**Folding crop-spraying drone, 16 L**

**Who and why**
- Spraying contractors and larger farms, buying through farm-machinery dealers who also repair it.
- They treat wet, steep or small fields where a tractor can't go, and drive between them with the aircraft in a pickup.

**Product**
- A battery-electric multirotor that folds for transport and sprays liquid from a tank.

**Work targets**
- Payload: 16 L (160 N).
- Mass with battery, without liquid: 24.7 kg.
- Loaded hover: 10 minutes at 4.6 kW.
- Spray: at least 4 L/min at 3 bar, with either side shut off along a field edge.
- Holds its height over the crop and detects obstacles at night, in dust and in mist.
- If any one rotor stops, it comes down level with a full tank.

**Handling**
- Open: no more than 2.8 m wide or long.
- Folded, blades on: within 1.5 × 0.95 × 0.85 m, by one person without tools.
- Tank and battery change by hand; the battery can't go in the wrong way round.
- Survives a 2 g landing on one side with a full tank.
- Dealers replace a broken arm or leg with hand tools.

**Environment**
- Outdoors, wet, 0 to 40 °C; crop chemicals; hosed down daily.

**Must fit**
- 14-cell lithium chargers, 51.8 V nominal.
- Flat-fan spray tips to ISO 8169, with 15 mm flange.

**Volume and cost**
- 10,000 a year.
- Factory cost below €4,000 with one battery.

**Maker**
- Has moulding, machining, sheet-metal and electronics assembly. Regular suppliers cover composites, castings, forgings, extrusions, tube, rubber, hollow plastics, springs, motors and cells.

## Design

**What has to be lifted**

Take-off mass is 24.7 + 16 = 40.7 kg, or 399 N. Ten minutes at 4.6 kW takes 767 Wh. A 17.5 Ah pack at 51.8 V holds 906 Wh, so 15% stays in reserve. The load cases are full thrust on an open arm and a landing on one side.

**Rotors and folding**

1. **Six rotors.** Four are cheaper, but a quadcopter can't stay level once one stops. Eight add two more arms and motors to the cost. With six, each lifts 66.5 N in hover. If the nose or tail rotor stops, the opposite one is shut down and the four side rotors remain as a quadcopter with 4 × 132 = 528 N.

2. **838 mm propellers, set by the folded length.** Larger ones save power. At the 2.8 m limit, 930 mm propellers would go on 766 mm side arms, and the folded aircraft would be about 1.6 m long. With 838 mm propellers and 660 mm arms it is 1.35 m. The motors of a side pair stand 865 mm apart.

3. **Arms fold in layers.** The front side arms pivot 128 mm above the rear ones, so they fold back over them. The nose and tail arms are only 405 mm long and fold down. The tail guard then hangs 506 − 405 − 62 = 39 mm above the floor. Their blades must lie across, which makes the folded width 838 mm.

4. **Side motors lean 6° toward each other.** This turns some thrust into yaw: about 6.5 N m per rotor in hover, against 2.7 N m from propeller drag. It costs 0.5% of lift. The side tubes therefore come in two hands.

5. **A screwed sleeve locks each fold.** An over-centre latch is quicker, but wear leaves play at the end of a long arm. The sleeve wedges on a 3.5° cone, and its 4 mm of spare travel takes up 0.5 mm on the diameter. Six turns free the arm. Two short 12 mm pins form the hinge and leave the middle open for wires.

6. **Aluminium tubes, 36 × 1.2 mm.** At full thrust the moment where the tube leaves its knuckle is 132 N × 580 mm = 76.6 N m. With a section modulus of 1,105 mm³ that is 69 MPa, and the tube bends about 6 mm. Carbon tubes would save roughly 0.4 kg in all, but the cost target decides for aluminium.

**Body between the arms**

7. **Two moulded shells on two box beams.** A one-piece body would need one very large tool with arm seats at two heights. Instead, a front and a rear frame, each with its cover, clamp the side arms' roots; the nose and tail roots are bolted to the frames. Two 20 × 40 × 2 mm aluminium beams join them and carry tank and legs. A side arm's moment at its root screws is 132 N × 701 mm = 92.5 N m. Across the 50 mm between the root's cheeks, that is 1.85 kN in each shell. Aluminium cups carry it into the ribbed, glass-filled nylon. Carbon-filled nylon would be stiffer and lighter, but dearer.

**Motors and propellers**

8. **Direct drive.** A gearbox would add mass and a part to maintain.
   - Hover power is 767 W per motor. At an assumed 85% efficiency and 2,300 rpm, that is 2.7 N m against 3.6 rated.
   - Full thrust at about 3,260 rpm needs 5.4 N m against 6 peak.
   - Two 6901 bearings stand 28 mm apart. The lower one passes thrust into a shoulder of the motor base.
   - Each blade swings on a steel bush, so the bolt can be tight while the blade still folds. A wave washer gives 0.45 N m of friction.

**Tank, battery and spray**

9. **Tank in the middle, battery behind it.** Both drop in from above. The liquid sits about 40 mm ahead of centre, a moment of 6.3 N m. Nose and tail rotors, 1,380 mm apart, trim it with under 5 N. Guide ribs at unequal places on the battery's two ends stop it going in reversed.

10. **Four pumps, each with two nozzles.** One large pump would need valves to shut off a side. Four pumps at 1.2 L/min give 4.8 L/min through eight tips, and each can be stopped alone. The nozzles hang under the side arms.

11. **Tube legs on skids.** At 2 g on one side and the estimated 44 kg, two legs share 863 N. With 200 N sideways at each foot, the leg sees about 131 MPa at its brace hole. The skid sees more at its leg bolt, 192 mm from the middle of its end pad: 83 N m upright and 38 N m sideways, together about 225 MPa at the hole, as the bolt leans 10° with the leg. The tubes yield at about 240 MPa. Legs are 22 × 1.5 mm tube with cross bolts, so a bent one can be replaced singly.

**Sensing and wiring**

12. **Rotating radar.** Cameras fail in dust and darkness. The radar antenna turns about a crosswise axis, so it sees ground and obstacles ahead. Its motor is rated 0.03 N m; drag at 900 rpm is to be tested. An inductive coupler feeds it, as a cable would limit the turn. Two satellite antennas stand over the front arm roots. Glued there, each would have to be prised off before a dealer reached the two root screws under it. Instead, ribs in its radome press it onto a foam seal, and the radome's two screws hold all three. The 2 mm foam is squeezed to 1.4 mm under the rim, to keep water out of the lead's hole.

13. **One power board in each frame.** Hover draws 4,600 / 51.8 = 89 A. Each board feeds three arms, and two trunks share the front board's supply at about 24 A each. Arm wires run inside the tubes. Hoses run below the side arms. Speed controllers sit under finned covers beside the motors.

**Making 10,000 a year**

- Shells, body covers, sleeves, blades, hangers and leg fittings: injection moulded, with draft and open cores. Sleeve threads are cut afterwards.
- Arm roots, knuckles, motor mounts, bases, bells and hubs: die-cast A380, machined only at seats, faces, holes and threads.
- Arm tubes, beams and landing-gear tubes: sawn aluminium sections, drilled in jigs. The jig sets the motor's lean.
- Tank: rotationally moulded HDPE, a hollow part on a modest tool.
- Equipment bracket: stamped and bent aluminium sheet.
- Hinge pins and blade bolts: cold-headed stainless steel.
- Seals: die-cut sheet or moulded rubber.
- Bought: motor stators and magnets, bearings, pumps, flow meter, nozzle bodies and tips, cells, battery manager, radar and coupler modules, antennas, hose fittings and screws.

**Assembly and service**

1. Build the radar on the crossbar, then both landing-gear sides with their beams.
2. Bolt on the frames with their power boards, then the equipment bracket.
3. Fit the complete arms, connect the wires and close the motor guards.
4. Add nozzles and hoses, then the covers.
5. Fit propellers, tank and battery.

A dealer removes covers and root screws to change an arm. Cross bolts release the skid and then a leg.

**Check against the brief**

- Payload 16 L: met; the tank's room is estimated at 18.7 L.
- Mass 24.7 kg: missed. The present estimate is about 28 kg with wiring. Carbon tubes alone don't close the gap. Shells, castings and tubes must lose 3.3 kg, at a cost still to be worked out. Failing that, would the buyer accept 12.7 L per flight, or 44 kg at take-off with 9 minutes of hover?
- Hover, 10 minutes at 4.6 kW: missed at the estimated mass. Power scales to 5.2 kW, which leaves about 9 minutes with the same reserve. At 24.7 kg the rated 4.6 kW would give the 10 minutes; that the rotors need no more has still to be measured.
- Spray 4 L/min at 3 bar: flow met by pump rating, 4.8 L/min. Eight 015 tips take 8 × 0.59 = 4.7 L/min at 3 bar, which leaves 2% for losses in hoses and valves. These are to be tested; if the tips get less than 3 bar, stronger pumps are needed. Side shut-off: met.
- Height and obstacle sensing: to be tested.
- One rotor stopped: thrust is enough for a nose or tail failure, even at 28 kg, but at about 4.4 N m the four motors then run above their 3.6 N m rating, so the descent must be short. After a side failure at that mass, about 10 to 13 N m of yaw stays unbalanced even with rotors at their 132 N limit, so the aircraft turns as it descends. Whether the flight controller can keep it level while turning has to be worked out, then tested.
- Open size: met, 2.51 × 2.22 m.
- Folded size: met, 1.35 × 0.84 × 0.71 m. Folding needs no tools.
- Tank and battery change, battery keyed: met.
- 2 g landing: legs and skids hold by calculation, at 225 of 240 MPa; crossbar and moulded fittings to be tested.
- Arm and leg repair with hand tools: met. For a front arm, two screws on each side first release the satellite antenna with its radome and seal; then the root screws below are free and the front cover comes away.
- Wet, chemicals, 0 to 40 °C, hosing: missed at the control modules, otherwise to be tested. Control-module sockets lie outside their foam seals, so hosing can wet their contacts. Each module needs a deeper lid that takes in the plugs, sealed to its case and round the leads.
- 14-cell chargers: voltage met, 14 × 3.7 = 51.8 V. A charging lead to fit the pack's blade receptacle isn't in the model yet and must be added.
- ISO 8169 tips: met, with 15 mm flange.
- 10,000 a year: processes chosen for it.
- Cost: not costed; parts and assembly must be priced against the €4,000 before release. Aluminium tubes, glass-filled nylon and die castings serve it.

Other weak spots: the shells are estimated at 40 MPa at full thrust, which needs a load test with moist nylon. Full thrust draws about 42 A per motor, so bursts must stay short. Only the battery manager and its fuse protect the motor circuits. A short in one arm can thus stop all six rotors in flight: each arm needs its own fuse that carries 42 A and blows before the manager cuts out. Its melting time has still to be matched to the manager's trip delay. The aircraft has no separate stop button; the remote does that. The battery button lies inside the ring of blades, so the flight controller is set to stop the rotors itself when the aircraft stands on the ground and the remote's signal has been gone for 1 s.

**Too heavy, and one short from falling**

The model that follows has no arm fuses, deeper module lids or charging lead, and none of the weight taken off. Fuses, lids and charging lead hold up its release, and so does the weight until it is off or the buyer accepts less liquid or a shorter flight.

design.py (build123d, millimetres) builds the pieces and their assembly, and ends with product, the parts list, where each made piece names the folder of its shop programs. Its other words: bodies: what moves as one, the first standing still; joins: how the copies of a body hold; joints: a tree, each at 0 in the pose drawn; stops: copies that meet at the end of a range; order: each copy with the way it comes from, and how far; show: about six seconds of the product at work; bends: pressed aside as the other moves; carries: the load of its use; yearly: how many are made in a year; spec: the ratings, loads, sizes and flows of such a product; drives: what moves each axis; tools: tool points with their payload; balances: it walks, flies, swims or balances; harnesses: wires and cables with their ends, holds and runs, cut to length. Part 1 of 4:

FILE: design.py
"""Folding six-rotor crop sprayer, 16 L. x to its right, y to its nose, z up."""
import functools
import math
from collections import defaultdict

from build123d import *


# ---------------------------------------------------------------- general
DRAFT = 1.5
BORE_DRAFT = 0.6
CORE_DRAFT = 2.5
SHUT_DRAFT = 4
WALL = 3
COVER_WALL = 2
CLEAR = {2.5: 2.9, 3: 3.4, 4: 4.5, 5: 5.5}
PILOT, POST_PILOT = 2.4, 3.5  # for 2.9 and 4.2 thread-forming screws
RIB_EDGE, REAR_RIB_EDGE, BOLT_PAD, POST_SEAT = 1.8, 2.6, 7, 4
POST_SPIGOT = (7.4, 1.4)  # takes the shear between a frame and its cover
BOARD_T, FILM_T = 1.6, 0.3
SLIDE_FIT = 0.3  # a moulding on a painted tube

# ---------------------------------------------------------------- arms
SWEEP = 20
MOTOR_ROLL = 6
PIVOT_X, PIVOT_Y = 215, 207
FRONT_Z, REAR_Z = 596, 468
NOSE_Y, NOSE_Z = 297, 575
TAIL_Y, TAIL_Z = -273, 506
LONG_ARM, SHORT_ARM = 660, 405
LONG_FOLD, SHORT_FOLD = 110, 90
BLADE_LAG, BLADE_LEAD = 114, 128
TUBE_D, TUBE_WALL = 36, 1.2
TUBE_START, TUBE_SHORT_OF_MOTOR = 44, 56
# name: pivot, heading, roll of the hinge, length, roll of the motor, sense seen from above, angle of the hub, angles of its blades
ARMS = {
    "front right": ((PIVOT_X, PIVOT_Y, FRONT_Z), SWEEP, 180, LONG_ARM, MOTOR_ROLL, 1, 60, (27, 35)),
    "front left": ((-PIVOT_X, PIVOT_Y, FRONT_Z), 180 - SWEEP, 0, LONG_ARM, -MOTOR_ROLL, -1, -87, (42, 31)),
    "rear right": ((PIVOT_X, -PIVOT_Y, REAR_Z), -SWEEP, 0, LONG_ARM, -MOTOR_ROLL, -1, -138, (40, 22)),
    "rear left": ((-PIVOT_X, -PIVOT_Y, REAR_Z), 180 + SWEEP, 180, LONG_ARM, MOTOR_ROLL, 1, -61, (4, 4)),
    "nose": ((0, NOSE_Y, NOSE_Z), 90, -90, SHORT_ARM, 0, 1, 74, (1, 21)),
    "tail": ((0, TAIL_Y, TAIL_Z), 270, -90, SHORT_ARM, 0, -1, -71, (15, 5)),
}

# Fold: x along the arm from the pivot, y the way it folds, z the pin
BARREL_D, BARREL_BORE, EAR_R, EAR_IN, EAR_FLAT, FLAT_END = 38, 26, 10, 8.3, 17.5, 10
THREAD_D, THREAD_PITCH, THREAD_FROM, THREAD_TO, KNUCKLE_END = 44, 3, 40, 71.5, 80
KNUCKLE_NECK, CROSS_PIN_AT, CROSS_PIN_D = 40, 75, 3
TONGUE_D, TONGUE_TAPER, TONGUE_END, ROOT_END = 44.8, 3.5, 38, 19
CHEEK_IN, CHEEK_OUT = 19.3, 25
LONG_ROOT_BACK, SHORT_ROOT_BACK = -62, -47
ROOT_SCREWS = [(-30, -2), (-52, -2)]
CUP_D, CUP_FLANGE, CUP_BORE, CUP_L = 13, 15.6, 10, 5
SHORT_ROOT_ROWS, SHORT_ROOT_SPAN, SHORT_ROOT_SEAT, ACCESS_D = (-11, 20), 34, SHORT_ROOT_BACK + 5, 10.5
SHORT_ROOT_SCREWS = [(y, z) for y in SHORT_ROOT_ROWS for z in (-SHORT_ROOT_SPAN, SHORT_ROOT_SPAN)]
SHORT_ROOT_WAY, WIRE_WAY_D = 12, 24
BUSH_D, BUSH_FLANGE, PIN_D, PIN_THREAD, PIN_PITCH, PIN_KEY = 15, 18, 12, 8, 1, 5
SLEEVE_FROM, SLEEVE_TO, SLEEVE_D, SLEEVE_FLUTES = 23.5, 89.5, 52, 18  # seated, it has 4 of travel left, which takes up 0.5 on the cone
O_RING = 2.65
SLEEVE_TURNS, SLEEVE_OFF = 6, 9  # turns to free the fold, and to leave the thread

# ---------------------------------------------------------------- motor unit: x outward along the tube, z the shaft
DECK_Z, DECK_HALF, DECK_BACK, MOUNT_D = 22, 23, -194, 78
SADDLES = (-131, -99, -67)
CLAMP_SCREWS = [(x, y) for x in (-126, -74) for y in (-26, 26)]
MOTOR_PCD, MOTOR_PILOT = 46, 30
WIRE_HOLE_X, WIRE_HOLE_D = -176, 20
DOWEL_X, DOWEL_Z, DOWEL_D, DOWEL_L, DOWEL_HOLE = -126, -24, 4, 8, 4.1  # keys the clamp to the tube
JOINT_POCKET = (-84, -75, -17, 17)  # under the soldered ends of the motor's and the lamp's leads
ESC_FROM, ESC_TO, ESC_HALF, ESC_TOP = -188, -76, 18, 43
ESC_COVER_END, ESC_RIM_Z = -66, DECK_Z + 0.75  # the rim squeezes the thermal pad by a quarter
ESC_SCREWS = [(-162, 14), (-112, -14)]
GUARD_SCREWS = [(0, -21), (0, 21)]
GUARD_RIM, GUARD_KNEE, GUARD_FLOOR = 36, 20, -44
# z, inboard, outboard, half width, corner radius
GUARD_ROWS = [(GUARD_RIM, -62, 62, 62, 59), (GUARD_KNEE, -61, 60, 58, 53), (GUARD_FLOOR, -48, 36, 33, 14)]
LAMP_Z = -26
LUG_Y, LUG_BOSS, LUG_SCREWS = 8, 4.5, [(-96, -35), (-80, -35)]
STATOR_D, STATOR_BORE, STATOR_Z, STACK, TEETH, MAGNETS = 100, 60, 45, 15, 36, 42
BEARING_BORE, BEARING_D, BEARING_W, BEARING_Z = 12, 24, 6, (26, 54)  # 6901
BELL_D, BELL_FROM, RING_TO, BELL_TOP, HUB_Z = 108, 42, 63, 70, 75
RING_BORE = 105
BELL_COVER_PCD, HUB_SCREW_X = 92, 16
BOLT_X, BOLT_D, BLADE_Z, BLADE_ROOT, BLADE_WASHER = 40, 8, 86, 7, 1
BLADE_BUSH_D, BLADE_BUSH_BORE = 13, BOLT_D + 0.2
WAVE_D, WAVE_BORE, WAVE_T, WAVE_FITTED = 22, 13.4, 0.3, 1  # 1.5 high when free: 100 N, so that a blade swings at 0.45 N m
CLAMP_Z = BLADE_Z + BLADE_ROOT / 2 + BLADE_WASHER + WAVE_FITTED
HUB_TOP = BLADE_Z - BLADE_ROOT / 2 - BLADE_WASHER
CLAMP_T, HUB_BOSS_Z = 5, HUB_Z - 2
PROPELLER_PITCH, CAMBER, CAMBER_CREST = 229, 0.07, 0.32  # moist and twisted by its load: 69 N at 2300 rpm, 132 N at 3260
WASH_IN = 4  # more angle at the tip, moulded in against that twist
# distance from the bolt, leading edge, trailing edge, thickness, share of the full pitch angle
BLADE_ROWS = [(4, 12, -12, 5, 0), (19, 17, -19, 5, 0.1), (34, 22, -32, 5, 0.33), (49, 24, -42, 5, 0.56), (64, 25, -47, 5, 0.76), (79, 25, -49, 5, 0.9),
              (94, 25, -48, 5, 0.98), (109, 24, -47, 5, 1), (379, 13, -14, 2.8, 1)]
BLADE_STEPS = 10

# ---------------------------------------------------------------- nozzle hanger, in the motor unit's frame
HANGER_X, FORK_Z, NOZZLE_SPAN = -88, -172, 178
NOZZLE_INLET_Z, NOZZLE_TAB_Z, VALVE_Z, NOZZLE_SEAT_Z = -196, -214, -254, -288
TEE_Y, TEE_Z = -15, -156
TIP_GASKET, TIP_GAP = (17, 6, 3), 2.55  # diameter, bore and thickness; squeezed
HOSE_D, HOSE_DROP, HOSE_ASIDE, HOSE_CLIPS = 8, 28, 38, (180, 436)
TRUNK_D = 11.2
SADDLE_EYES = {"Hose saddle": (HOSE_D, 335), "Trunk saddle": (TRUNK_D, 420)}  # eye, height up the leg

# ---------------------------------------------------------------- frames: right halves of the outlines at the parting
BEAM_X, BEAM_W, BEAM_H, BEAM_Z, BEAM_HALF, BEAM_WALL = 170, 20, 40, 498, 169, 2
BEAM_TOP = BEAM_Z + BEAM_H
BEAM_BOLTS = (124, 142, 160)
SHOULDER_H, ROOT_GAP = 31, 26.6
FRONT_PLAN = [(90, 139), (178, 91), (241, 188), (221, 244), (140, 226), (70, 234)]
FRONT_ROUNDING = [3, 3, 1, 10, 20, 20, 3]  # leaves the shoulders flat under the whole of the antennas' seals
FRONT_BELLY = [(92, 147), (172, 103), (183, 116), (183, 173), (146, 173), (120, 213), (64, 219), (54, 249)]
FRONT_CROWN = [(104, 145), (54, 249)]
CROWN_REAR_Z, CROWN_FRONT_Z, CROWN_SEAT = 648, 631, 642
VENT_HALF, VENT_FLOOR, VENT_Y, VENT_LEAN, VENT_SLOTS, VENT_PITCH = 46, 602, 240, 30, 11, 7.5
FRONT_POSTS = [(116, 147), (112, 202), (50, 215)]
# Ribs: x, y and z of their free edge, from point to point
FRONT_RIBS = [[(116, 120, 595), (116, 150, 595), (116, 156, 570), (116, 188, 570), (116, 196, 595), (116, 232, 595)],
              [(22, 189, 546), (22, 214, 548), (22, 248, 594)], [(46, 189, 546), (46, 208, 555), (46, 214, 595), (46, 248, 595)], [(50, 217, 595), (116, 211, 595)],
              [(116, 170, 569), (146, 170, 580), (156, 170, 595), (181, 170, 595), (216, 170, 566)], [(0, 189, 550), (70, 189, 550), (116, 189, 578), (150, 189, 578)],
              [(181, 100, 594), (181, 170, 594)], [(158, 110, 560), (158, 170, 594)], [(158, 151, 560), (182, 151, 560)]]
FRONT_COVER_RIBS = [[(116, 120, 597), (116, 154, 597), (116, 166, 611), (116, 188, 611), (116, 196, 597), (116, 232, 597)],
                    [(0, 215, 612), (50, 215, 597)], [(50, 215, 597), (116, 211, 597)], [(60, 168, 626), (140, 168, 612), (156, 168, 597), (170, 168, 597)]]
FLOOR_WAY, TRUNK_WAY, TRUNK_WAY_D, FRONT_DRAIN = (76, 200), (142, 141), 26, (108, 185)
SEAM_X, CROWN_SCREW = 100, (68, 163)
REAR_PLAN = [(184, -106), (186, -137), (241, -188), (221, -244), (120, -212)]
REAR_ROUNDING = [1, 2, 1, 14, 14, 1]
REAR_WELL = [(153, -56), (153, -166), (138, -206), (58, -225)]
WELL_TOP = 548
REAR_POSTS = [(120, -74), (131.5, -199.5), (98, -202), (62, -216.2)]
TAIL_RIB_X, TAIL_RIB_Y = (24, 44), -211
REAR_RIBS = [[(121, -164, 484), (151, -169, 484)], [(151, -169, 469), (183, -169, 469)], [(181, -169, 470), (214, -169, 497)],
             [(151, -100, 470), (151, -169, 470)], [(181, -132, 470), (181, -169, 470)],
             [(98, -168, 484), (98, -180, 485), (98, -189, 482), (98, -194, 477), (98, -198, 469), (98, -216, 469)], [(98, -177, 487), (154, -183, 484)],
             [(131.5, -199.5, 469), (150, -190, 486)],
             [(151, -116, 474), (184, -116, 474)], [(151, -133, 474), (184, -133, 474)], [(151, -151, 478), (181, -151, 478)],
             *([(x, TAIL_RIB_Y, REAR_Z), (x, -224, REAR_Z)] for x in TAIL_RIB_X)]
FRONT_ROOT_PAD, REAR_ROOT_PAD = [(145, 171), (198, 171), (198, 210), (127, 199)], [(149.5, -169.5), (196, -169.5), (198, -210), (137, -203)]
REAR_COVER_RIBS = [[(121, -164, 458), (151, -169, 458)], [(151, -169, 467), (184, -169, 467)], [(151, -100, 466), (151, -169, 466)],
                   [(98, -168, 454), (98, -186, 454), (98, -193, 459), (98, -197, 467), (98, -216, 467)], [(98, -177, 452), (154, -183, 452)],
                   [(131.5, -199.5, 467), (150, -190, 450)], [(34, -168, 455), (34, -208, 467), (34, -224, 467)]]
RTK_AT, RTK_D, RTK_H = (-48, -2), 54, 86  # in the fold's frame
RTK_SCREW, RTK_LEAD = 21, -19
RTK_TALL, RTK_SEAL_T, RTK_RIM = 76, 2, 1.4  # the radome's feet stand on the cover, its rim squeezes the seal
CLIP_W, CLIP_FOOT, CRADLE_R = 24, 6.5, 20
SADDLE_BOLT_Z = 520

# ---------------------------------------------------------------- tank
TANK_WALL, TANK_R = 3, 9
TANK_SEAT, TANK_EAVE, TANK_ROOF, TANK_FLOOR = 543, 622, 654, 240
TANK_UPPER = [(150, -52), (176, -30), (176, 86), (88, 135)]
TANK_LOWER = [(138, -40), (152, 2), (152, 46), (144, 85), (84, 121)]
TANK_MID = 24
HANDLE = [(-116, 600), (168, 600), (160, 640), (108, 709), (-58, 709)]
HANDLE_EYE = [(-44, 660), (100, 660), (82, 686), (-36, 686)]
HANDLE_W = 38
NECK_AT, NECK_LEAN, NECK_D, NECK_PITCH = (-153, TANK_MID, 674), 30, 100, 3
CAP_D, NECK_H, NECK_LIP, NECK_BORE, MOUTH_D = 120, 22, 2.4, 91, 85
TANK_FEET, FOOT_H = [(100, -13), (100, 83)], 27
OUTLET_Y = 35
TANK_GUIDE_X, TANK_PLAY = 65, 1

# ---------------------------------------------------------------- battery
BATTERY_HALF, BATTERY_FRONT, BATTERY_REAR = 124, -90, -168
BATTERY_FLOOR, BATTERY_SPLIT, BATTERY_TOP = 385, 551, 588
BATTERY_HEAD = [(130, -84), (130, -174), (72, -174), (54, -208)]
LATCH_X, LATCH_SCREWS, LEDGE_Z = 134, [(10, -8), (10, 8)], 582
BUTTON_AT, BUTTON_PANEL, PANEL_Z = (-20, -175), (-42, 42, -190, -160), BATTERY_TOP - 0.7
BATTERY_GUIDE_Y, BATTERY_KEY_Y, BATTERY_PLUG_Y = -129, -117, -186  # the two guides differ, so that it goes in one way round only
WELL_PLAY, LEAD_IN = 0.5, 2.2
SOCKET_BODY, SOCKET_FLANGE, SOCKET_SEAL_T = (56, 16), (64, 24), 2
SOCKET_SCREWS, SOCKET_EAR_T = [(-37, 3), (37, 3)], 2  # on the power board
GRIP_Y, GRIP_HALF, GRIP_SCREW = -138, 92, 80

# ---------------------------------------------------------------- landing gear: z up the leg from the skid's axis
SKID_X, SKID_Z, SKID_HALF, LEG_Y, LEG_LEAN = 255, 20, 296, 86, 10
GEAR_D, GEAR_WALL = 22, 1.5
LEG_FROM, LEG_TO, BRACE_AT = 15, 480, 146
LEG_BOLTS = (34, BRACE_AT, 446)
CROSSBAR_Z, CROSSBAR_HALF, CROSSBAR_BOLT = 178, 218, 203
RADAR_Y, RADAR_Z, RADAR_D, RADAR_X, RADOME_L = 30, 110, 110, 62, 134
RADAR_BOLT_X = 76

# ---------------------------------------------------------------- equipment under the nose
BRACKET_Y, BRACKET_T, BRACKET_HALF, BRACKET_FOOT, BRACKET_LIP_Y = 150, 2, 134, 360, 137
FLANGE_SCREWS, TAB_SCREW = [(x, y) for x in (-101, 101) for y in (161, 175)], (124.5, 179.5)
BRACKET_SCREWS = [*FLANGE_SCREWS, TAB_SCREW, (-TAB_SCREW[0], TAB_SCREW[1])]
DAMPERS, DAMPER_HOLE, DAMPER_GAP = [(x, y) for x in (-28, 28) for y in (-17, 17)], 6.5, 8  # the flight controller floats on them at 30 Hz
MODULE_X, MODULE_Z, MODULE_W, MODULE_H, MODULE_DEEP = 47, 482, 90, 72, 12
MODULE_SCREWS = [(x, y) for x in (-37, 37) for y in (-28, 28)]
MODULE_BOARD, MODULE_BOARD_Z, SOCKET_ROW = (83, 65), 6, 25
NOSE_COVER = [(116, 534), (116, 470), (94, 424)]
NOSE_COVER_BACK, NOSE_COVER_FACE, NOSE_COVER_TIP = 184, 246, 264
NOSE_SPACERS = [(105, 512), (84, 437)]
CAMERA_Z, SPOTLIGHT_X = 452, 50
PUMP_X, PUMP_Z, PUMP_L = (96, -96, 34, -34), 392, 76
PUMP_PAD, PUMP_SCREW_X, PUMP_INLET = 3, 20, 57
MANIFOLD_Z, METER_Z, METER_SCREW_X = 350, 312, 14
POWER_BOARD = (150, 34)
POWER_SCREWS = [(x, y) for x in (-70, 70) for y in (-12, 12)]
# Sockets and wire pads on the boards
ESC_INLET_AT, ESC_PHASES_AT, ESC_LAMP_AT, BATTERY_PADS_AT = (WIRE_HOLE_X, 0), (-80, 0), (-79, 13.8), (0, 3)
# net, x, y, hole
ESC_INLET = [("VBAT", 2, 3.2, 2.8), ("GND", 2, -3.2, 2.8), *((net, -3, 3 - 2 * k, 0.8) for k, net in enumerate(("CANH", "CANL", "PWM", "SGND")))]
ESC_PHASES = [(f"PHASE_{phase}", 0, 7.6 * k, 2.2) for k, phase in enumerate("UVW", -1)]
BATTERY_PADS = [("VBAT", -13, 0, 4.5), ("GND", 13, 0, 4.5), ("CANH", -1.5, 0, 1), ("CANL", 1.5, 0, 1)]
FRONT_OUTLETS, FRONT_TAPS, FRONT_TRUNKS, FRONT_LINK = [(55, 9), (-55, 9), (0, -9)], [(40, 11), (-40, 11), (15, -10)], [(50, -8), (-50, -8)], (-28, -9)
SPRAY_OUTLET, FLIGHT_OUTLET, FLIGHT_TAP = (26, 11), (-12, 11), (-26, 11)
REAR_OUTLETS, REAR_TAPS, REAR_TRUNKS, REAR_LINK = [(-55, -9), (55, -9), (0, -10)], [(-29, -5), (29, -5), (15, -11)], [(-53.5, 6), (53.5, 6)], (26, 11)
BUS_NETS = ("CANH", "CANL", *(f"PWM{n}" for n in range(1, 7)), "SGND")
LINK_NETS = ("CANH", "CANL", "PWM3", "PWM4", "PWM6", "SGND")
SPRAY_SOCKETS = {"feed": (-25, SOCKET_ROW), "lights": (8, SOCKET_ROW), "link": (24, SOCKET_ROW), "radar": (-25, -SOCKET_ROW), "pump 1": (-14, -SOCKET_ROW),
                 "pump 3": (-4, -SOCKET_ROW), "meter": (6, -SOCKET_ROW), "pump 4": (16, -SOCKET_ROW), "pump 2": (26, -SOCKET_ROW)}
FLIGHT_SOCKETS = {"link": (-24, -SOCKET_ROW), "camera": (0, -SOCKET_ROW), "right RTK": (-26.5, SOCKET_ROW), "bus": (-12.5, SOCKET_ROW), "feed": (1, SOCKET_ROW),
                  "radio": (12, SOCKET_ROW), "left RTK": (25, SOCKET_ROW)}
FRONT_BOARD_Y, FRONT_BOARD_Z, REAR_BOARD_Y, REAR_BOARD_Z = 170, 550, -189, 536

ADD, CUT, KEEP = Mode.ADD, Mode.SUBTRACT, Mode.INTERSECT
ALONG_X = Plane.YZ  # its x, y, z are y, z, x
ALONG_Y = Plane.ZX  # its x, y, z are z, x, y
FACING = Plane.XZ  # its x, y, z are x, z, -y


# ================================================================ features
def tan(degrees):
    return math.tan(math.radians(degrees))


def whole(half):
    """A symmetric outline or pattern from its right half."""
    return [*half, *((-x, *rest) for x, *rest in reversed(half))]


def rect(x0, x1, y0, y1):
    return [(x0, y0), (x1, y0), (x1, y1), (x0, y1)]


def ring_of(d, count, start=0):
    """Points evenly spaced on a circle."""
    return [(d / 2 * math.cos(a), d / 2 * math.sin(a)) for a in (math.radians(start + k * 360 / count) for k in range(count))]


def outline(corners, r=0, inset=0, z=0, on=Plane.XY, sides=None):
    """A sketch: a polygon with corners of radius r, set in by inset all round and by sides[k] more after corner k."""
    count, points = len(corners), [Vector(*c[:2]) for c in corners]
    hand = math.copysign(1, sum(points[k - 1].cross(points[k]).Z for k in range(count)))
    ways = [(points[(k + 1) % count] - points[k]).normalized() for k in range(count)]
    starts = [p + Vector(-w.Y, w.X) * hand * (inset + (sides[k] if sides else 0)) for k, (p, w) in enumerate(zip(points, ways))]
    arcs = []
    for k in range(count):
        a, b = ways[k - 1], ways[k]
        corner = starts[k - 1] + a * ((starts[k] - starts[k - 1]).cross(b).Z / a.cross(b).Z)
        radius = corners[k][2] if len(corners[k]) > 2 else r
        radius = radius and max(radius - inset * math.copysign(1, a.cross(b).Z * hand), 0.5)
        half = math.radians(a.get_angle(b)) / 2
        arcs.append((corner - a * radius * math.tan(half), corner + (b - a).normalized() * radius * (1 / math.cos(half) - 1), corner + b * radius * math.tan(half)))
    edges = []
    for k, arc in enumerate(arcs):
        edges += [Edge.make_three_point_arc(*arc)] if (arc[2] - arc[0]).length > 0 else []
        edges.append(Edge.make_line(arc[2], arcs[(k + 1) % count][0]))
    return on.offset(z).location * Face(Wire(edges))


def prism(corners, r, z0, z1, inset=0, draft=DRAFT, on=Plane.XY, mode=ADD):
    """An extrusion from z0 to z1 that narrows by its draft."""
    if not draft:
        return extrude(outline(corners, r, inset, z0, on), z1 - z0, dir=on.z_dir, mode=mode)
    return loft([outline(corners, r, inset, z0, on), outline(corners, r, inset + abs(z1 - z0) * tan(draft), z1, on)], ruled=True, mode=mode)


def crowned(corners, r, half, inset=0, draft=BORE_DRAFT, on=Plane.XY, mode=ADD):
    """An extrusion to both sides of a parting plane, with draft each way."""
    return loft([outline(corners, r, inset + abs(z) * tan(draft), z, on) for z in (-half, 0, half)], ruled=True, mode=mode)


def block(x0, x1, y0, y1, z0, z1, r=0, on=Plane.XY, mode=ADD):
    return prism(rect(x0, x1, y0, y1), r, z0, z1, draft=0, on=on, mode=mode)


def turned(profile, spots=((0, 0),), on=Plane.XY, mode=ADD):
    """A profile of (diameter, z) revolved about the plane's normal at each spot."""
    section = Face(Wire.make_polygon([(d / 2, 0, z) for d, z in profile]))
    solid = Solid.revolve(section, 360, Axis.Z)
    return BasePartObject(Part([on.location * Pos(*spot) * solid for spot in spots]), mode=mode)


def pegs(spots, d, z0, z1, draft=DRAFT, on=Plane.XY, mode=ADD):
    """Round bosses or cored holes, d across at z0 and narrowing toward z1."""
    return turned([(0, z0), (d, z0), (d - 2 * abs(z1 - z0) * tan(draft), z1), (0, z1)], spots, on, mode)


def holes(spots, d, z0, z1, on=Plane.XY):
    return pegs(spots, d, z0, z1, 0, on, CUT)


def rod(d, z0, z1, bore=0, at=(0, 0), on=Plane.XY, mode=ADD):
    return turned([(bore, z0), (d, z0), (d, z1), (bore, z1)], [at], on, mode)


def fold_frame(arm):
    pivot, heading, roll = ARMS[arm][:3]
    return Pos(*pivot) * Rot(Z=heading) * Rot(X=roll)


def motor_frame(arm):
    pivot, heading, _, length, roll = ARMS[arm][:5]
    return Pos(*pivot) * Rot(Z=heading) * Pos(X=length) * Rot(X=roll)


def at_root(arm, points):
    """Points of a fold's frame, seen from above, with their mirror images."""
    return whole([tuple((fold_frame(arm) * Pos(*p)).position)[:2] for p in points])


def gear_frame(side):
    return Rot(Z=90 - 90 * side) * Pos(SKID_X, 0, SKID_Z) * Rot(Y=-LEG_LEAN)


NECK = Plane(Pos(*NECK_AT) * Rot(Y=-NECK_LEAN))
LEVEL = Plane(gear_frame(1).inverse())  # the floor's frame, seen from a leg
VENT = Plane(Pos(0, VENT_Y, VENT_FLOOR) * Rot(X=VENT_LEAN - 90))
GUARD_SLOPE = math.degrees(math.atan2(GUARD_ROWS[1][2] - GUARD_ROWS[2][2], GUARD_KNEE - GUARD_FLOOR))
LAMP = Plane(Pos(GUARD_ROWS[2][2] + (LAMP_Z - GUARD_FLOOR) * tan(GUARD_SLOPE), 0, LAMP_Z) * Rot(Y=90 + GUARD_SLOPE))


# ================================================================ skins: with an inset each gives the room inside, open at its parting
def shoulders(plan, rounding, z, way, height, inset):
    """The flat body between two arm roots, its sides rolling over into its face."""
    rolls = [*rounding[:-1], *rounding[-3::-1], rounding[-1]]
    rise = height - inset
    levels = [(0, 0), (0.35, 0.06), (0.7, 0.3), (1, 1)]
    loft([outline(whole(plan), 6, inset + f * rise * tan(CORE_DRAFT), z + way * f * rise, sides=[g * r for r in rolls]) for f, g in levels])


@functools.cache
def front_frame_skin(inset=0):
    with BuildPart() as skin:
        shoulders(FRONT_PLAN, FRONT_ROUNDING, FRONT_Z, -1, SHOULDER_H, inset)
        prism(whole(FRONT_BELLY), 7, FRONT_Z, BEAM_TOP + inset, inset, 1)
    return skin.part


@functools.cache
def front_cover_skin(inset=0):
    (_, rear), (_, front) = FRONT_CROWN
    with BuildPart() as skin:
        loft([outline(whole(FRONT_CROWN), 7, inset, FRONT_Z), outline(whole(FRONT_CROWN), 7, inset + 1, CROWN_REAR_Z + 2, sides=[18, 12, 18, 1])], ruled=True)
        prism([(rear - 9, CROWN_REAR_Z), (front + 9, CROWN_FRONT_Z), (front + 9, 700), (rear - 9, 700)], 0, -150, 150, -inset, 0, ALONG_X, CUT)
        shoulders(FRONT_PLAN, FRONT_ROUNDING, FRONT_Z, 1, SHOULDER_H, inset)
        # air scoop
        loft([outline(rect(-VENT_HALF + flare, VENT_HALF - flare, VENT_Y - (up - inset * 0.7) * tan(VENT_LEAN), 280), 0, -inset, VENT_FLOOR - inset + up)
              for up, flare in ((0, 3), (60, 0))], ruled=True, mode=CUT)
    return skin.part


def battery_plan(play):
    """The battery's body with a guide rib on each end."""
    x = BATTERY_HALF + play
    right, left = ([(x, BATTERY_FRONT + play, 9), (x, y + 14 + play), (x + 4, y + 9 + play), (x + 4, y - 9 - play), (x, y - 14 - play), (x, BATTERY_REAR - play, 9)]
                   for y in (BATTERY_KEY_Y, BATTERY_GUIDE_Y))
    return right + whole(left)[len(left):]


@functools.cache
def rear_frame_skin(inset=0):
    with BuildPart() as skin:
        shoulders(REAR_PLAN, REAR_ROUNDING, REAR_Z, 1, BEAM_Z - REAR_Z, inset)
        prism(whole(REAR_WELL), 9, REAR_Z, WELL_TOP - inset, inset, 1)
        prism(battery_plan(WELL_PLAY), 2.5, WELL_TOP + 1, REAR_Z - 1, -inset * COVER_WALL / WALL, BORE_DRAFT, mode=CUT)
    return skin.part


@functools.cache
def rear_cover_skin(inset=0):
    with BuildPart() as skin:
        shoulders(REAR_PLAN, REAR_ROUNDING, REAR_Z, -1, SHOULDER_H, inset)
        prism(whole(REAR_WELL), 9, REAR_Z, REAR_Z - SHOULDER_H - 6 + inset, inset)
        prism(battery_plan(0), 1.5, REAR_Z + 1, REAR_Z - 40, -inset * COVER_WALL / WALL, -DRAFT, mode=CUT)
    return skin.part


@functools.cache
def guard_skin(inset=0):
    with BuildPart() as skin:
        loft([outline(rect(x0, x1, -half, half), r, inset * (0.7 if z == GUARD_FLOOR else 1), max(z, GUARD_FLOOR + inset)) for z, x0, x1, half, r in GUARD_ROWS], ruled=True)
    return skin.part


@functools.cache
def esc_cover_skin(inset=0):
    plan = rect(DECK_BACK, -102, -DECK_HALF, DECK_HALF)
    with BuildPart() as skin:
        loft([outline(plan, 7, inset, ESC_RIM_Z), outline(plan, 7, inset + 0.8, ESC_TOP - 4 - inset / 2), outline(plan, 7, inset / 2 + 4, ESC_TOP - inset)], ruled=True)
        prism(rect(-112, ESC_COVER_END, 1 - DECK_HALF, DECK_HALF - 1), 4, ESC_RIM_Z, ESC_TOP - 7 - inset, inset, CORE_DRAFT)
    return skin.part


@functools.cache
def nose_cover_skin(inset=0):
    with BuildPart() as skin:
        prism(whole(NOSE_COVER), 8, -NOSE_COVER_BACK, inset - NOSE_COVER_FACE, inset, on=FACING)
        loft([outline(whole([(90, 528), (104, 474), (72, 430)]), 6, inset, 4 - NOSE_COVER_FACE, FACING),
              outline(whole([(58, 508), (78, 470), (64, 437)]), 6, inset / 2, inset - NOSE_COVER_TIP, FACING)], ruled=True)
    return skin.part


@functools.cache
def tail_cover_skin(inset=0):
    """x across, y from the tail's pivot toward the nose, z up from the tube's axis."""
    with BuildPart() as skin:
        prism(whole([(34, -ROOT_END - 2), (64, -SHORT_ROOT_BACK + 12)]), 7, -16, 52, inset, CORE_DRAFT)
        prism([(-40, 27), (70, 47), (70, 70), (-40, 70)], 0, -80, 80, -inset, 0, ALONG_X, CUT)
    return skin.part


@functools.cache
def fairing_skin(inset=0):
    """x along the arm from the pivot, z up from the shoulder."""
    with BuildPart() as skin:
        loft([outline(rect(-70, -12, -17, 17), 7, inset, 0), outline(rect(-69, -15, -16, 16), 7, inset, 7 - inset / 2),
              outline(rect(-68, -52, -11, 11), 6, inset, 38 - inset)], ruled=True)
    return skin.part


def tank_block(plan, front, side=None):
    """A block with rounded edges, from its outlines seen from above, from the front and from the side."""
    with BuildPart() as body:
        prism(plan, 0, 200, 750, draft=0)
        prism(front, 0, -200, 200, 0, 0, FACING, KEEP)
        if side:
            prism(side, 0, -200, 200, 0, 0, ALONG_X, KEEP)
        fillet(body.edges(), TANK_R)
    return body.part


@functools.cache
def tank_skin():
    with BuildPart() as handle:
        add(tank_block(rect(-200, 200, TANK_MID - HANDLE_W / 2, TANK_MID + HANDLE_W / 2), HANDLE))
        prism(HANDLE_EYE, 10, -100, 100, 0, 0, FACING, CUT)
        fillet([e for e in handle.edges(Select.LAST) if abs(e.center().Y - TANK_MID) > 10], 5)
    with BuildPart() as neck:
        rod(NECK_D, -76, -NECK_H, on=NECK)
    top = [handle.part, tank_block(whole(TANK_UPPER), whole([(190, TANK_SEAT), (190, TANK_EAVE - 4), (60, TANK_ROOF)])), neck.part]
    with BuildPart() as skin:
        add(top)
        fillet(new_edges(*top, combined=skin.part), 3)
        add(tank_block(whole(TANK_LOWER), whole([(128, TANK_FLOOR), (160, 320), (160, 580)]), [(-34, 220), (112, 220), (130, 360), (130, 590), (-50, 590), (-50, 340)]))
        # stiffening groove down the back
        prism(whole([(34, -62, 0), (18, -45)]), 6, 500, 700, draft=0, mode=CUT)
        # bay for the suction hose, between the front feet
        loft([outline(rect(-half, half, 150, top), 14, z=-y, on=FACING) for half, top, y in ((72, 292, 126), (52, 268, 98))], ruled=True, mode=CUT)
    return skin.part


@functools.cache
def tank_room():
    room = tank_skin().solid().offset_3d([], -TANK_WALL)
    return room.fillet(1.5, room.faces().sort_by_distance(NECK.origin)[0].edges())


def blade_section(row, hand):
    """Points of the upper and the lower curve of one cambered aerofoil."""
    x, lead, trail, thick, share = row
    (taper, *_), (tip, *_) = BLADE_ROWS[-2:]
    slope = share * PROPELLER_PITCH / (2 * math.pi * (x + BOLT_X)) + tan(WASH_IN) * max(x - taper, 0) / (tip - taper)
    camber = lambda f: share**2 * CAMBER * (lead - trail) * (1 - ((f - CAMBER_CREST) / (CAMBER_CREST if f < CAMBER_CREST else 1 - CAMBER_CREST))**2)
    point = lambda f, up: Vector(x, hand * (y := lead + f * (trail - lead)), y * slope + camber(f) + up)
    stations = [(0, 0), (0.04, 0.45), (0.14, 0.82), (0.32, 1), (0.55, 0.85), (0.8, 0.45), (1, 0)]
    return [[point(f, way * (0.4 + t * (thick / 2 - 0.4))) for f, t in stations] for way in (1, -1)]


def blade_stations():
    """Close, faired sections over the shank, and wider steps along the straight taper."""
    between = lambda a, b, f: [p + f * (q - p) for p, q in zip(a, b)]
    *shank, tip = BLADE_ROWS
    for _ in range(2):
        shank = [shank[0], *[between(a, b, f) for a, b in zip(shank, shank[1:]) for f in (0.25, 0.75)][1:-1], shank[-1]]
    return [*shank, *(between(shank[-1], tip, k / BLADE_STEPS) for k in range(1, BLADE_STEPS + 1))]


@functools.cache
def blade_skin(hand):
    """A shank that widens and twists up to the full pitch, and the tapered blade beyond it."""
    sections = []
    for row in blade_stations():
        upper, lower = blade_section(row, hand)
        curves = [Edge.make_spline(points, parameters=[0, 0.06, 0.17, 0.35, 0.57, 0.81, 1]) for points in (upper, lower)]
        sections.append(Face(Wire([curves[0], Edge.make_line(upper[-1], lower[-1]), curves[1], Edge.make_line(lower[0], upper[0])])))
    with BuildPart() as skin:
        loft(sections, ruled=True)
    return skin.part


# ================================================================ frames
@functools.cache
def arm_mouth():
    """The opening in a frame for a root's end and for the folded arm, in the fold's frame."""
    with BuildPart() as mouth:
        prism([(-25.5, 0, 0), (-24, -26, 12), (9, -26, 0), (9, 26, 0), (-24, 26, 12)], 0, 12, ROOT_END + 2, draft=0, on=ALONG_X)
        crowned(rect(0, ROOT_END + 1.5, -40, 40), 0, 28, draft=SHUT_DRAFT, mode=KEEP)
        crowned([(40, 2), (40, 95), (-63, 95), (-32, 10), (8, 2)], 0, ROOT_GAP, draft=SHUT_DRAFT)
    return mouth.part


def arm_mouths(end):
    return [fold_frame(f"{end} {side}") * arm_mouth() for side in ("right", "left")]


def root_pads(plan, z, way):
    """Thicken a frame's shoulders between the roots and the beams."""
    for pad in (plan, whole(plan)[len(plan):]):
        prism(pad, 3, z + way * 28.5, z + way * (CHEEK_OUT + 0.8), draft=15)


def root_seats(end, way):
    """Cuts the arms' mouths in a frame half and gives it the bosses for the cups of the two roots."""
    z, spots = ARMS[f"{end} right"][0][2], at_root(f"{end} right", ROOT_SCREWS)
    add(arm_mouths(end), mode=CUT)
    pegs(spots, CUP_D + 7.5, z + way * 28.5, z + way * CHEEK_OUT, 10)
    holes(spots, CUP_FLANGE + 0.4, z + way * (CHEEK_OUT + CUP_L), z + way * 33)
    pegs(spots, CUP_D - 0.1, z + way * CHEEK_OUT, z + way * 33, -BORE_DRAFT, mode=CUT)
    holes(at_root(f"{end} right", [(0, 0)]), BUSH_FLANGE + 1, z, z + way * 33)


def pilots(spots, mouth, floor, d=PILOT):
    return pegs(spots, d + 0.1, mouth, floor, BORE_DRAFT, mode=CUT)


def screw_posts(spots, skin, face, top):
    """Posts cored from the outer face; the pilot hole runs through, so that water seeps out along the screw."""
    way = math.copysign(1, top - face)
    add(pegs(spots, 11.5, top, face + way, -1, mode=Mode.PRIVATE) & skin(1))
    pegs(spots, POST_SPIGOT[0], top, top + way * POST_SPIGOT[1], 5)
    pegs(spots, 7, top - way * 15, face - way, -1, mode=CUT)
    pilots(spots, top + way * POST_SPIGOT[1], top - way * 16, POST_PILOT)


def screw_wells(spots, skin, parting, way):
    """A cover's wells over the posts."""
    add(pegs(spots, 13, parting, parting + way * 60, -1, mode=Mode.PRIVATE) & skin(1))
    pegs(spots, 9, parting + way * POST_SEAT, parting + way * 60, -1, mode=CUT)
    holes(spots, CLEAR[4], parting, parting + way * POST_SEAT)
    pegs(spots, POST_SPIGOT[0] + 0.2, parting, parting + way * (POST_SPIGOT[1] + 0.1), 5, mode=CUT)


def bolt_pads(spots, face, thick):
    """Cones that spread the pull of M5 bolts into a wall, whose outer face is given."""
    inside = face + math.copysign(WALL / 2, thick)
    pegs(spots, 11, face + thick, inside, -40)
    pegs(spots, CLEAR[5], inside, face + thick, -DRAFT, mode=CUT)
    holes(spots, CLEAR[5], face, inside)


def ribs(lines, skin, base, thin=RIB_EDGE):
    """Ribs and their mirror images, which thicken from their free edge toward the height base and end in the skin."""
    walls = []
    for line in lines:
        points, sections = [Vector(*point) for point in line], []
        across = (points[-1] - points[0]).cross(Vector(0, 0, 1)).normalized()
        for edge in points:
            foot, half = Vector(edge.X, edge.Y, base), thin / 2 + abs(edge.Z - base) * tan(BORE_DRAFT)
            sections.append(Wire.make_polygon([edge - across * thin / 2, edge + across * thin / 2, foot + across * half, foot - across * half]))
        walls.append(Solid.make_loft(sections, ruled=True))
    right = (skin(1) & (walls[0] + walls[1:])).solids()
    add([*right, *(solid.mirror(Plane.YZ) for solid in right)])


def make_front_frame():
    floor = BEAM_TOP + WALL
    board = [(x, FRONT_BOARD_Y + y) for x, y in POWER_SCREWS]
    with BuildPart() as frame:
        add(front_frame_skin())
        add(front_frame_skin(WALL), mode=CUT)
        # ribs, posts and bosses
        ribs(FRONT_RIBS, front_frame_skin, BEAM_TOP)
        root_pads(FRONT_ROOT_PAD, FRONT_Z, -1)
        root_seats("front", -1)
        screw_posts(whole(FRONT_POSTS), front_frame_skin, BEAM_TOP, FRONT_Z)
        pegs(board, 6.5, floor - 1, FRONT_BOARD_Z)
        holes(board, PILOT, floor, FRONT_BOARD_Z)
        bolt_pads(whole([(BEAM_X, y) for y in BEAM_BOLTS]), BEAM_TOP, BOLT_PAD)
        bolt_pads(BRACKET_SCREWS, BEAM_TOP, WALL + 1)
        holes(whole([FLOOR_WAY]), 19, BEAM_TOP, floor + 1)
        holes(whole([TRUNK_WAY]), TRUNK_WAY_D, BEAM_TOP, floor + 1)
        holes(whole([FRONT_DRAIN]), 4, BEAM_TOP, floor + 1)
        # seat of the nose arm's root, with a notch for the cover's gate
        block(-46, 46, 246.6, NOSE_Y + SHORT_ROOT_BACK, floor, FRONT_Z)
        block(-7, 7, 240, 260, FRONT_Z - 0.6, FRONT_Z, mode=CUT)
        holes([(NOSE_Z - y, z) for y, z in SHORT_ROOT_SCREWS], CLEAR[5], 244, 251, ALONG_Y)
        pegs([(NOSE_Z - SHORT_ROOT_WAY, 0)], WIRE_WAY_D, NOSE_Y + SHORT_ROOT_BACK, 244, CORE_DRAFT, ALONG_Y, CUT)
    return frame.part


@functools.cache
def vent_slots():
    with BuildPart() as slots:
        for k in range(VENT_SLOTS):
            x = (k - VENT_SLOTS // 2) * VENT_PITCH
            prism(rect(x - 2.4, x + 2.4, VENT_Y - 16, VENT_Y - 3), 0, FRONT_Z + 1, CROWN_FRONT_Z + 1, draft=1)
    return slots.part


def make_front_cover():
    top = FRONT_Z + SHOULDER_H
    feet = at_root("front right", [(RTK_AT[0], RTK_AT[1] + y) for y in (-RTK_SCREW, RTK_SCREW)])
    with BuildPart() as cover:
        add(front_cover_skin())
        add(front_cover_skin(WALL), mode=CUT)
        ribs(FRONT_COVER_RIBS, front_cover_skin, CROWN_REAR_Z)
        root_seats("front", 1)
        add(vent_slots(), mode=CUT)
        screw_wells(whole(FRONT_POSTS), front_cover_skin, FRONT_Z, 1)
        # antenna screws and lead
        pegs(feet, 6.5, top - 2.5, top - 7)
        holes(feet, PILOT, top - 8, top + 1)
        holes(at_root("front right", [(RTK_AT[0] + RTK_LEAD, RTK_AT[1])]), 9, top - 5, top + 1)
        # seams beside the crown, and its two rear screws
        for x in (-SEAM_X, SEAM_X):
            add(block(x - 0.5, x + 0.5, 152, 240, FRONT_Z, top + 1, mode=Mode.PRIVATE) - front_cover_skin(0.5), mode=CUT)
        pegs(whole([CROWN_SCREW]), 9, CROWN_SEAT + 1.4, CROWN_SEAT - 11, 6)
        holes(whole([CROWN_SCREW]), 6.5, CROWN_SEAT, CROWN_REAR_Z)
        pilots(whole([CROWN_SCREW]), CROWN_SEAT, CROWN_SEAT - 11)
    return cover.part


def make_rear_frame():
    roof = WELL_TOP - WALL
    board, ears = ([(x, REAR_BOARD_Y + y) for x, y in spots] for spots in (POWER_SCREWS, SOCKET_SCREWS))
    latch = [(-LATCH_X - x, BATTERY_GUIDE_Y + y) for x, y in LATCH_SCREWS]
    with BuildPart() as frame:
        add(rear_frame_skin())
        add(rear_frame_skin(WALL), mode=CUT)
        ribs(REAR_RIBS, rear_frame_skin, WELL_TOP, REAR_RIB_EDGE)
        root_pads(REAR_ROOT_PAD, REAR_Z, 1)
        root_seats("rear", 1)
        # posts, bosses and the socket's window
        screw_posts(whole(REAR_POSTS), rear_frame_skin, WELL_TOP, REAR_Z)
        pegs(board, 6.5, roof + 1, REAR_BOARD_Z)
        holes(board, PILOT, REAR_BOARD_Z, roof)
        pegs(ears, 7, roof + 1, REAR_BOARD_Z + SOCKET_EAR_T)
        holes(ears, PILOT, REAR_BOARD_Z, roof)
        pegs(latch, 6.5, roof + 1, roof - 5)
        holes(latch, PILOT, roof - 5, WELL_TOP)
        bolt_pads(whole([(BEAM_X, -y) for y in BEAM_BOLTS]), BEAM_Z, -BOLT_PAD)
        prism(centred(*SOCKET_BODY), 2, roof - 1, WELL_TOP, -0.3, 0, Plane((0, BATTERY_PLUG_Y, 0)), CUT)
        prism(battery_plan(WELL_PLAY), 2.5, WELL_TOP, WELL_TOP - LEAD_IN - 0.5, -LEAD_IN, 45, mode=CUT)
        # guides for the tank's back
        wall, reach = REAR_WELL[0][1] - 2, TANK_LOWER[0][1] - TANK_PLAY
        for x in (-TANK_GUIDE_X, TANK_GUIDE_X):
            loft([outline(rect(x - half, x + half, wall, y), z=z) for half, y, z in ((1.9, reach, REAR_Z), (1.4, reach - 0.5, REAR_Z + 40), (1, wall + 0.2, REAR_Z + 70))], ruled=True)
        add(trunk_notches(), mode=CUT)
        # seat of the tail arm's root; tabs hook behind the cover's wall
        for x in (side * x for x in TAIL_RIB_X for side in (1, -1)):
            prism(rect(x - REAR_RIB_EDGE / 2, x + REAR_RIB_EDGE / 2, REAR_WELL[-1][1] + WALL + 0.2, TAIL_RIB_Y), 0, REAR_Z, REAR_Z - 7)
        block(-50, 50, TAIL_Y - SHORT_ROOT_BACK, -222.6, REAR_Z, TAIL_Z + 25)
        holes([(TAIL_Z - y, z) for y, z in SHORT_ROOT_SCREWS], CLEAR[5], -227, -220, ALONG_Y)
        pegs([(TAIL_Z - SHORT_ROOT_WAY, 0)], WIRE_WAY_D, -227, -220, on=ALONG_Y, mode=CUT)
    return frame.part


@functools.cache
def trunk_notches():
    """Where the leads to the front frame leave the rear one."""
    with BuildPart() as notches:
        for x, y in whole(REAR_WELL[:1]):
            prism(rect(x - 17, x + 17, y - 15, y + 15), 0, REAR_Z - 1, REAR_Z + 22, draft=SHUT_DRAFT)
    return notches.part


def make_rear_cover():
    bottom = REAR_Z - SHOULDER_H - 6
    with BuildPart() as cover:
        add(rear_cover_skin())
        add(rear_cover_skin(WALL), mode=CUT)
        ribs(REAR_COVER_RIBS, rear_cover_skin, bottom, REAR_RIB_EDGE)
        root_seats("rear", -1)
        screw_wells(whole(REAR_POSTS), rear_cover_skin, REAR_Z, -1)
        holes(whole([(40, -196), (40, -72)]), 4, bottom, bottom + 5)  # drains
    return cover.part


def make_side_beam():
    with BuildPart() as beam:
        with BuildSketch(FACING):
            RectangleRounded(BEAM_W, BEAM_H, 1)
            Rectangle(BEAM_W - 2 * BEAM_WALL, BEAM_H - 2 * BEAM_WALL, mode=CUT)
        extrude(amount=BEAM_HALF, both=True)
        holes([(0, way * y) for y in BEAM_BOLTS for way in (1, -1)], CLEAR[5], -BEAM_H, BEAM_H)
        holes([(y, SADDLE_BOLT_Z - BEAM_Z - BEAM_H / 2) for y in (-LEG_Y, LEG_Y)], CLEAR[5], -BEAM_W, BEAM_W, ALONG_X)
    return beam.part


PLUG_HALF = (BEAM_H - SLIDE_FIT) / 2 - BEAM_WALL


def make_beam_plug():
    """Closes a beam's end and keeps its bolts from crushing it."""
    bolts, side = [(0, y) for y in BEAM_BOLTS], (BEAM_W - SLIDE_FIT) / 2 - BEAM_WALL
    with BuildPart() as plug:
        crowned(rect(-1.3, 1.3, BEAM_BOLTS[0], BEAM_HALF - 1), 0, PLUG_HALF)
        crowned(rect(-side, side, BEAM_HALF - 2.4, BEAM_HALF), 0, PLUG_HALF)
        for end in (PLUG_HALF, -PLUG_HALF):
            pegs(bolts, 11.5, 0, end, BORE_DRAFT)
            pegs(bolts, CLEAR[5], 0, end, -BORE_DRAFT, mode=CUT)
    return plug.part


FAIRING_SEAT = 14
FAIRING_SPACER = (8, 5.3, 16)  # carries the pull of the root's screw past the fairing


def make_shoulder_fairing():
    screw = [(ROOT_SCREWS[0][0], 0)]
    with BuildPart() as well:
        pegs(screw, 15, 30, FAIRING_SEAT - 2)
        add(fairing_skin(1), mode=KEEP)
    with BuildPart() as fairing:
        add(fairing_skin())
        add(fairing_skin(COVER_WALL), mode=CUT)
        add(well.part)
        pegs(screw, 13, FAIRING_SEAT - 1, 1)
        pegs(screw, 11, 30, FAIRING_SEAT, mode=CUT)
        pegs(screw, FAIRING_SPACER[0] + 0.4, 1, FAIRING_SEAT, BORE_DRAFT, mode=CUT)
    return fairing.part


TAIL_COVER_SCREWS, TAIL_COVER_SEAT, SHORT_ROOT_TOP = [(-27, 31), (27, 31)], 27.5, 24.5


@functools.cache
def tail_cover_openings():
    with BuildPart() as openings:
        prism(rect(-90, 90, -SHORT_ROOT_BACK - 3, 90), 0, -17, 60, draft=2.2)
        prism([(-29, -17, 0), (29, -17, 0), (27, 25.4, 4), (-27, 25.4, 4)], 0, 10, 34, draft=0, on=FACING)
    return openings.part


def make_tail_cover():
    with BuildPart() as wells:
        pegs(TAIL_COVER_SCREWS, 12, 50, SHORT_ROOT_TOP)
        add(tail_cover_skin(1), mode=KEEP)
    with BuildPart() as cover:
        add(tail_cover_skin())
        add(tail_cover_skin(COVER_WALL), mode=CUT)
        add(wells.part)
        add(tail_cover_openings(), mode=CUT)
        pegs(TAIL_COVER_SCREWS, 8, 50, TAIL_COVER_SEAT, mode=CUT)
        holes(TAIL_COVER_SCREWS, CLEAR[3], 20, 30)
    return cover.part


def cradle(r, reach):
    """A U that is open toward +x, round the origin."""
    return [(-r, -r, r - 0.5), (reach, -r - 1, 0), (reach, r + 1, 0), (-r, r, r - 0.5)]


def stowage_clip(rise):
    """Stands on a side beam; the folded arm lies rise above the beam's face."""
    out = PIVOT_X - BEAM_X
    strut, seat = [(10.2, -14, 1), (out, rise - 22), (out - 22, rise), (10.2, CLIP_FOOT)], FACING.shift_origin((out, 0, rise))
    with BuildPart() as clip:
        crowned(strut, 0, CLIP_W / 2, draft=1, on=FACING)
        for way in (1, -1):
            prism(strut, 0, way * CLIP_W / 2, way * 1.5, 2.8, on=FACING, mode=CUT)
        crowned(rect(-10, 12, 0, CLIP_FOOT), 0, CLIP_W / 2, on=FACING)
        crowned(cradle(CRADLE_R + 3.5, 10), 0, CLIP_W / 2, draft=1, on=seat)
        crowned(cradle(CRADLE_R, 12), 0, CLIP_W / 2 + 1, draft=-1, on=seat, mode=CUT)
        holes([(0, 0)], CLEAR[5], -1, CLIP_FOOT + 1)
    return clip.part


def make_upper_clip():
    return stowage_clip(FRONT_Z - BEAM_TOP)


def make_lower_clip():
    return stowage_clip(BEAM_Z - REAR_Z)


def make_clip_liner():
    with BuildPart() as liner:
        prism(cradle(CRADLE_R, 12), 0, -10, 10, draft=0)
        block(10, 20, -30, 30, -11, 11, mode=CUT)
        holes([(0, 0)], TUBE_D, -10, 10)
        prism([(0, -17.4), (5, -17.4), (11, -19.6), (11, 19.6), (5, 17.4), (0, 17.4)], 0, -10, 10, draft=0, mode=CUT)
    return liner.part


TANK_SEAT_SECTION, TANK_SEAT_L = [(8, 0), (8, 5), (-14, 5), (-17.5, 0), (-17.5, -6), (-10, -6), (-10, 0)], 146


def make_tank_seat():
    with BuildPart() as seat:
        prism(TANK_SEAT_SECTION, 0, 0, TANK_SEAT_L, draft=0)
    return seat.part


# ================================================================ folds and tubes
def barrel_d(x):
    return BARREL_D - 2 * (THREAD_FROM - x) * tan(BORE_DRAFT)


def tongue_d(x):
    return TONGUE_D + 2 * (TONGUE_END - x) * tan(TONGUE_TAPER)

@functools.cache
def tongue():
    """The half-round stop of a root, over which the sleeve wedges, with its collar."""
    with BuildPart() as half:
        prism([(12, -26), (ROOT_END - 0.1, -26), (ROOT_END + 0.4, -3), (12.8, -3)], 0, -30, 30, draft=0)
        prism([(-23.5, -23.5, 12), (9, -24.2), (9, 24.2), (-23.5, 23.5, 12)], 0, 0, 30, draft=0, on=ALONG_X, mode=KEEP)
        turned([(0, 16), (tongue_d(16), 16), (TONGUE_D, TONGUE_END), (0, TONGUE_END)], on=ALONG_X)
        prism(rect(-40, 40, 0, TONGUE_END), 0, -3, -30, on=ALONG_Y, mode=KEEP)
        turned([(0, 5), (barrel_d(5) + 0.06, 5), (BARREL_D + 0.06, THREAD_FROM), (0, THREAD_FROM)], on=ALONG_X, mode=CUT)
    return half.part


@functools.cache
def cheek_ends():
    """The room over the tongue."""
    with BuildPart() as room:
        prism([(ROOT_END - 0.8, -3), (80, -3), (80, 45), (ROOT_END - 3.4, 45)], 0, -30, 30, draft=0)
    return room.part


@functools.cache
def long_root_room():
    with BuildPart() as room:
        prism([(-19.6, -CHEEK_IN, 8), (13, -CHEEK_IN - 0.9, 0), (13, CHEEK_IN + 0.9, 0), (-19.6, CHEEK_IN, 8)], 0, -150, 150, draft=0, on=ALONG_X)
    return room.part


LONG_ROOT_HEEL = Plane(Pos(LONG_ROOT_BACK + 0.1, 12) * Rot(Z=3) * ALONG_X.location)  # leans, as the die's halves shut on each other here


@functools.cache
def long_root_casting():
    with BuildPart() as root:
        prism([(-24, -25.3, 13), (12, -26, 0), (12, 26, 0), (-24, 25.3, 13)], 0, -70, 30, draft=0, on=ALONG_X)
        prism(rect(-40, 40, LONG_ROOT_BACK, ROOT_END), 0, 12, -30, draft=1, on=ALONG_Y, mode=KEEP)
        split(bisect_by=LONG_ROOT_HEEL, keep=Keep.TOP)
        add([long_root_room(), cheek_ends()], mode=CUT)
        add(tongue())
    return root.part


def bush_seats():
    turned([(0, -30), (BUSH_D + 1, -30), (BUSH_D + 1, -CHEEK_OUT), (BUSH_D, 0.5 - CHEEK_OUT), (BUSH_D, CHEEK_OUT - 0.5), (BUSH_D + 1, CHEEK_OUT), (BUSH_D + 1, 30), (0, 30)], mode=CUT)


def make_long_arm_root():
    with BuildPart() as root:
        add(long_root_casting())
        block(-80, 60, -40, 40, -CHEEK_OUT, CHEEK_OUT, mode=KEEP)
        bush_seats()
        holes(ROOT_SCREWS, 5, -CHEEK_OUT, CHEEK_OUT)
    return root.part


@functools.cache
def short_root_room():
    with BuildPart() as room:
        prism(whole([(20.5, 150, 0), (20.5, -12), (43, -35), (43, -42)]), 4, 37, -20, draft=1.2, on=ALONG_Y)
    return room.part


SHORT_ROOT_RIM = Plane(Pos(SHORT_ROOT_BACK, 34) * Rot(Z=-12) * ALONG_Y.location)


@functools.cache
def fold_stop():
    """Two ribs whose ends cradle the barrel of the folded arm."""
    with BuildPart() as stop:
        for way in (1, -1):
            prism([(way * 11.5, -16.5), (way * 11.5, -12.5), (way * 25, -12.5), (way * 28, -16.5)], 0, 25, -21, draft=-1, on=ALONG_Y)
        turned([(0, -21), (barrel_d(-21), -21), (BARREL_D, THREAD_FROM), (0, THREAD_FROM)], on=Plane(Rot(Z=SHORT_FOLD) * ALONG_X.location), mode=CUT)
    return stop.part


def access_holes(mode=CUT):
    """A driver reaches the screws of a short root from outside."""
    return pegs(SHORT_ROOT_SCREWS, ACCESS_D, SHORT_ROOT_SEAT, -8, -1, ALONG_X, mode)


@functools.cache
def short_root_casting():
    with BuildPart() as root:
        prism(whole([(26, ROOT_END, 2), (26, -10), (48, -33), (48, SHORT_ROOT_BACK - 1.6)]), 5, 37, -SHORT_ROOT_TOP, draft=1, on=ALONG_Y)
        chamfer(root.faces().sort_by(Axis.Y)[0].edges(), 0.8)
        split(bisect_by=SHORT_ROOT_RIM, keep=Keep.BOTTOM)
        add([short_root_room(), cheek_ends()], mode=CUT)
        add([tongue(), fold_stop()])
        access_holes()
    return root.part


def make_short_arm_root():
    with BuildPart() as root:
        add(short_root_casting())
        block(-60, SHORT_ROOT_BACK, -60, 60, -60, 60, mode=CUT)
        for way in (1, -1):
            holes([(0, 0)], BUSH_FLANGE + 2, way * CHEEK_OUT, way * 30)
        bush_seats()
        holes(SHORT_ROOT_SCREWS, CLEAR[5], SHORT_ROOT_BACK, -39, ALONG_X)
        holes([(SHORT_ROOT_WAY, 0)], WIRE_WAY_D, SHORT_ROOT_BACK, -39, ALONG_X)
        holes([(z, -x) for z, x in TAIL_COVER_SCREWS], 3, -SHORT_ROOT_TOP, -19, ALONG_Y)
    return root.part


def make_root_cup():
    """A root's screw clamps its floor, metal on metal; its side and flange carry the frame."""
    with BuildPart() as cup:
        turned([(CLEAR[5], 0), (CUP_D, 0), (CUP_D, CUP_L), (CUP_FLANGE, CUP_L), (CUP_FLANGE, CUP_L + 1), (CUP_BORE, CUP_L + 1), (CUP_BORE, WALL), (CLEAR[5], WALL)])
    return cup.part


NUT_PLATE_W, NUT_PLATE_L, NUT_PLATE_T = 13, 44, 7
NUT_PLATE_SECTION = [(-NUT_PLATE_L / 2, -NUT_PLATE_L / 2 * tan(1)), (NUT_PLATE_L / 2, NUT_PLATE_L / 2 * tan(1)), (NUT_PLATE_L / 2, NUT_PLATE_T), (-NUT_PLATE_L / 2, NUT_PLATE_T)]
NUT_PLATE_HOLES = [y - sum(SHORT_ROOT_ROWS) / 2 for y in SHORT_ROOT_ROWS]


def make_nut_plate():
    """Backs the frame's wall behind a short root; its face leans with the wall's draft."""
    with BuildPart() as plate:
        prism(NUT_PLATE_SECTION, 0, -NUT_PLATE_W / 2, NUT_PLATE_W / 2, draft=0)
        holes([(0, x) for x in NUT_PLATE_HOLES], 5, -1, NUT_PLATE_T, ALONG_Y)
    return plate.part


GROMMET_T, GROMMET_BORE = 5, 9
LONG_GROMMET = [(-19.6, -CHEEK_IN, 8), (11, -CHEEK_IN - 0.84, 1), (11, CHEEK_IN + 0.84, 1), (-19.6, CHEEK_IN, 8)]


def make_root_grommet():
    with BuildPart() as grommet:
        prism(LONG_GROMMET, 0, 0, GROMMET_T, draft=0)
        holes([(0, 0)], GROMMET_BORE, 0, GROMMET_T)
    return grommet.part


def make_round_grommet():
    with BuildPart() as grommet:
        rod(WIRE_WAY_D, 0, GROMMET_T, GROMMET_BORE)
    return grommet.part


TRUNK_SLIT = 0.6
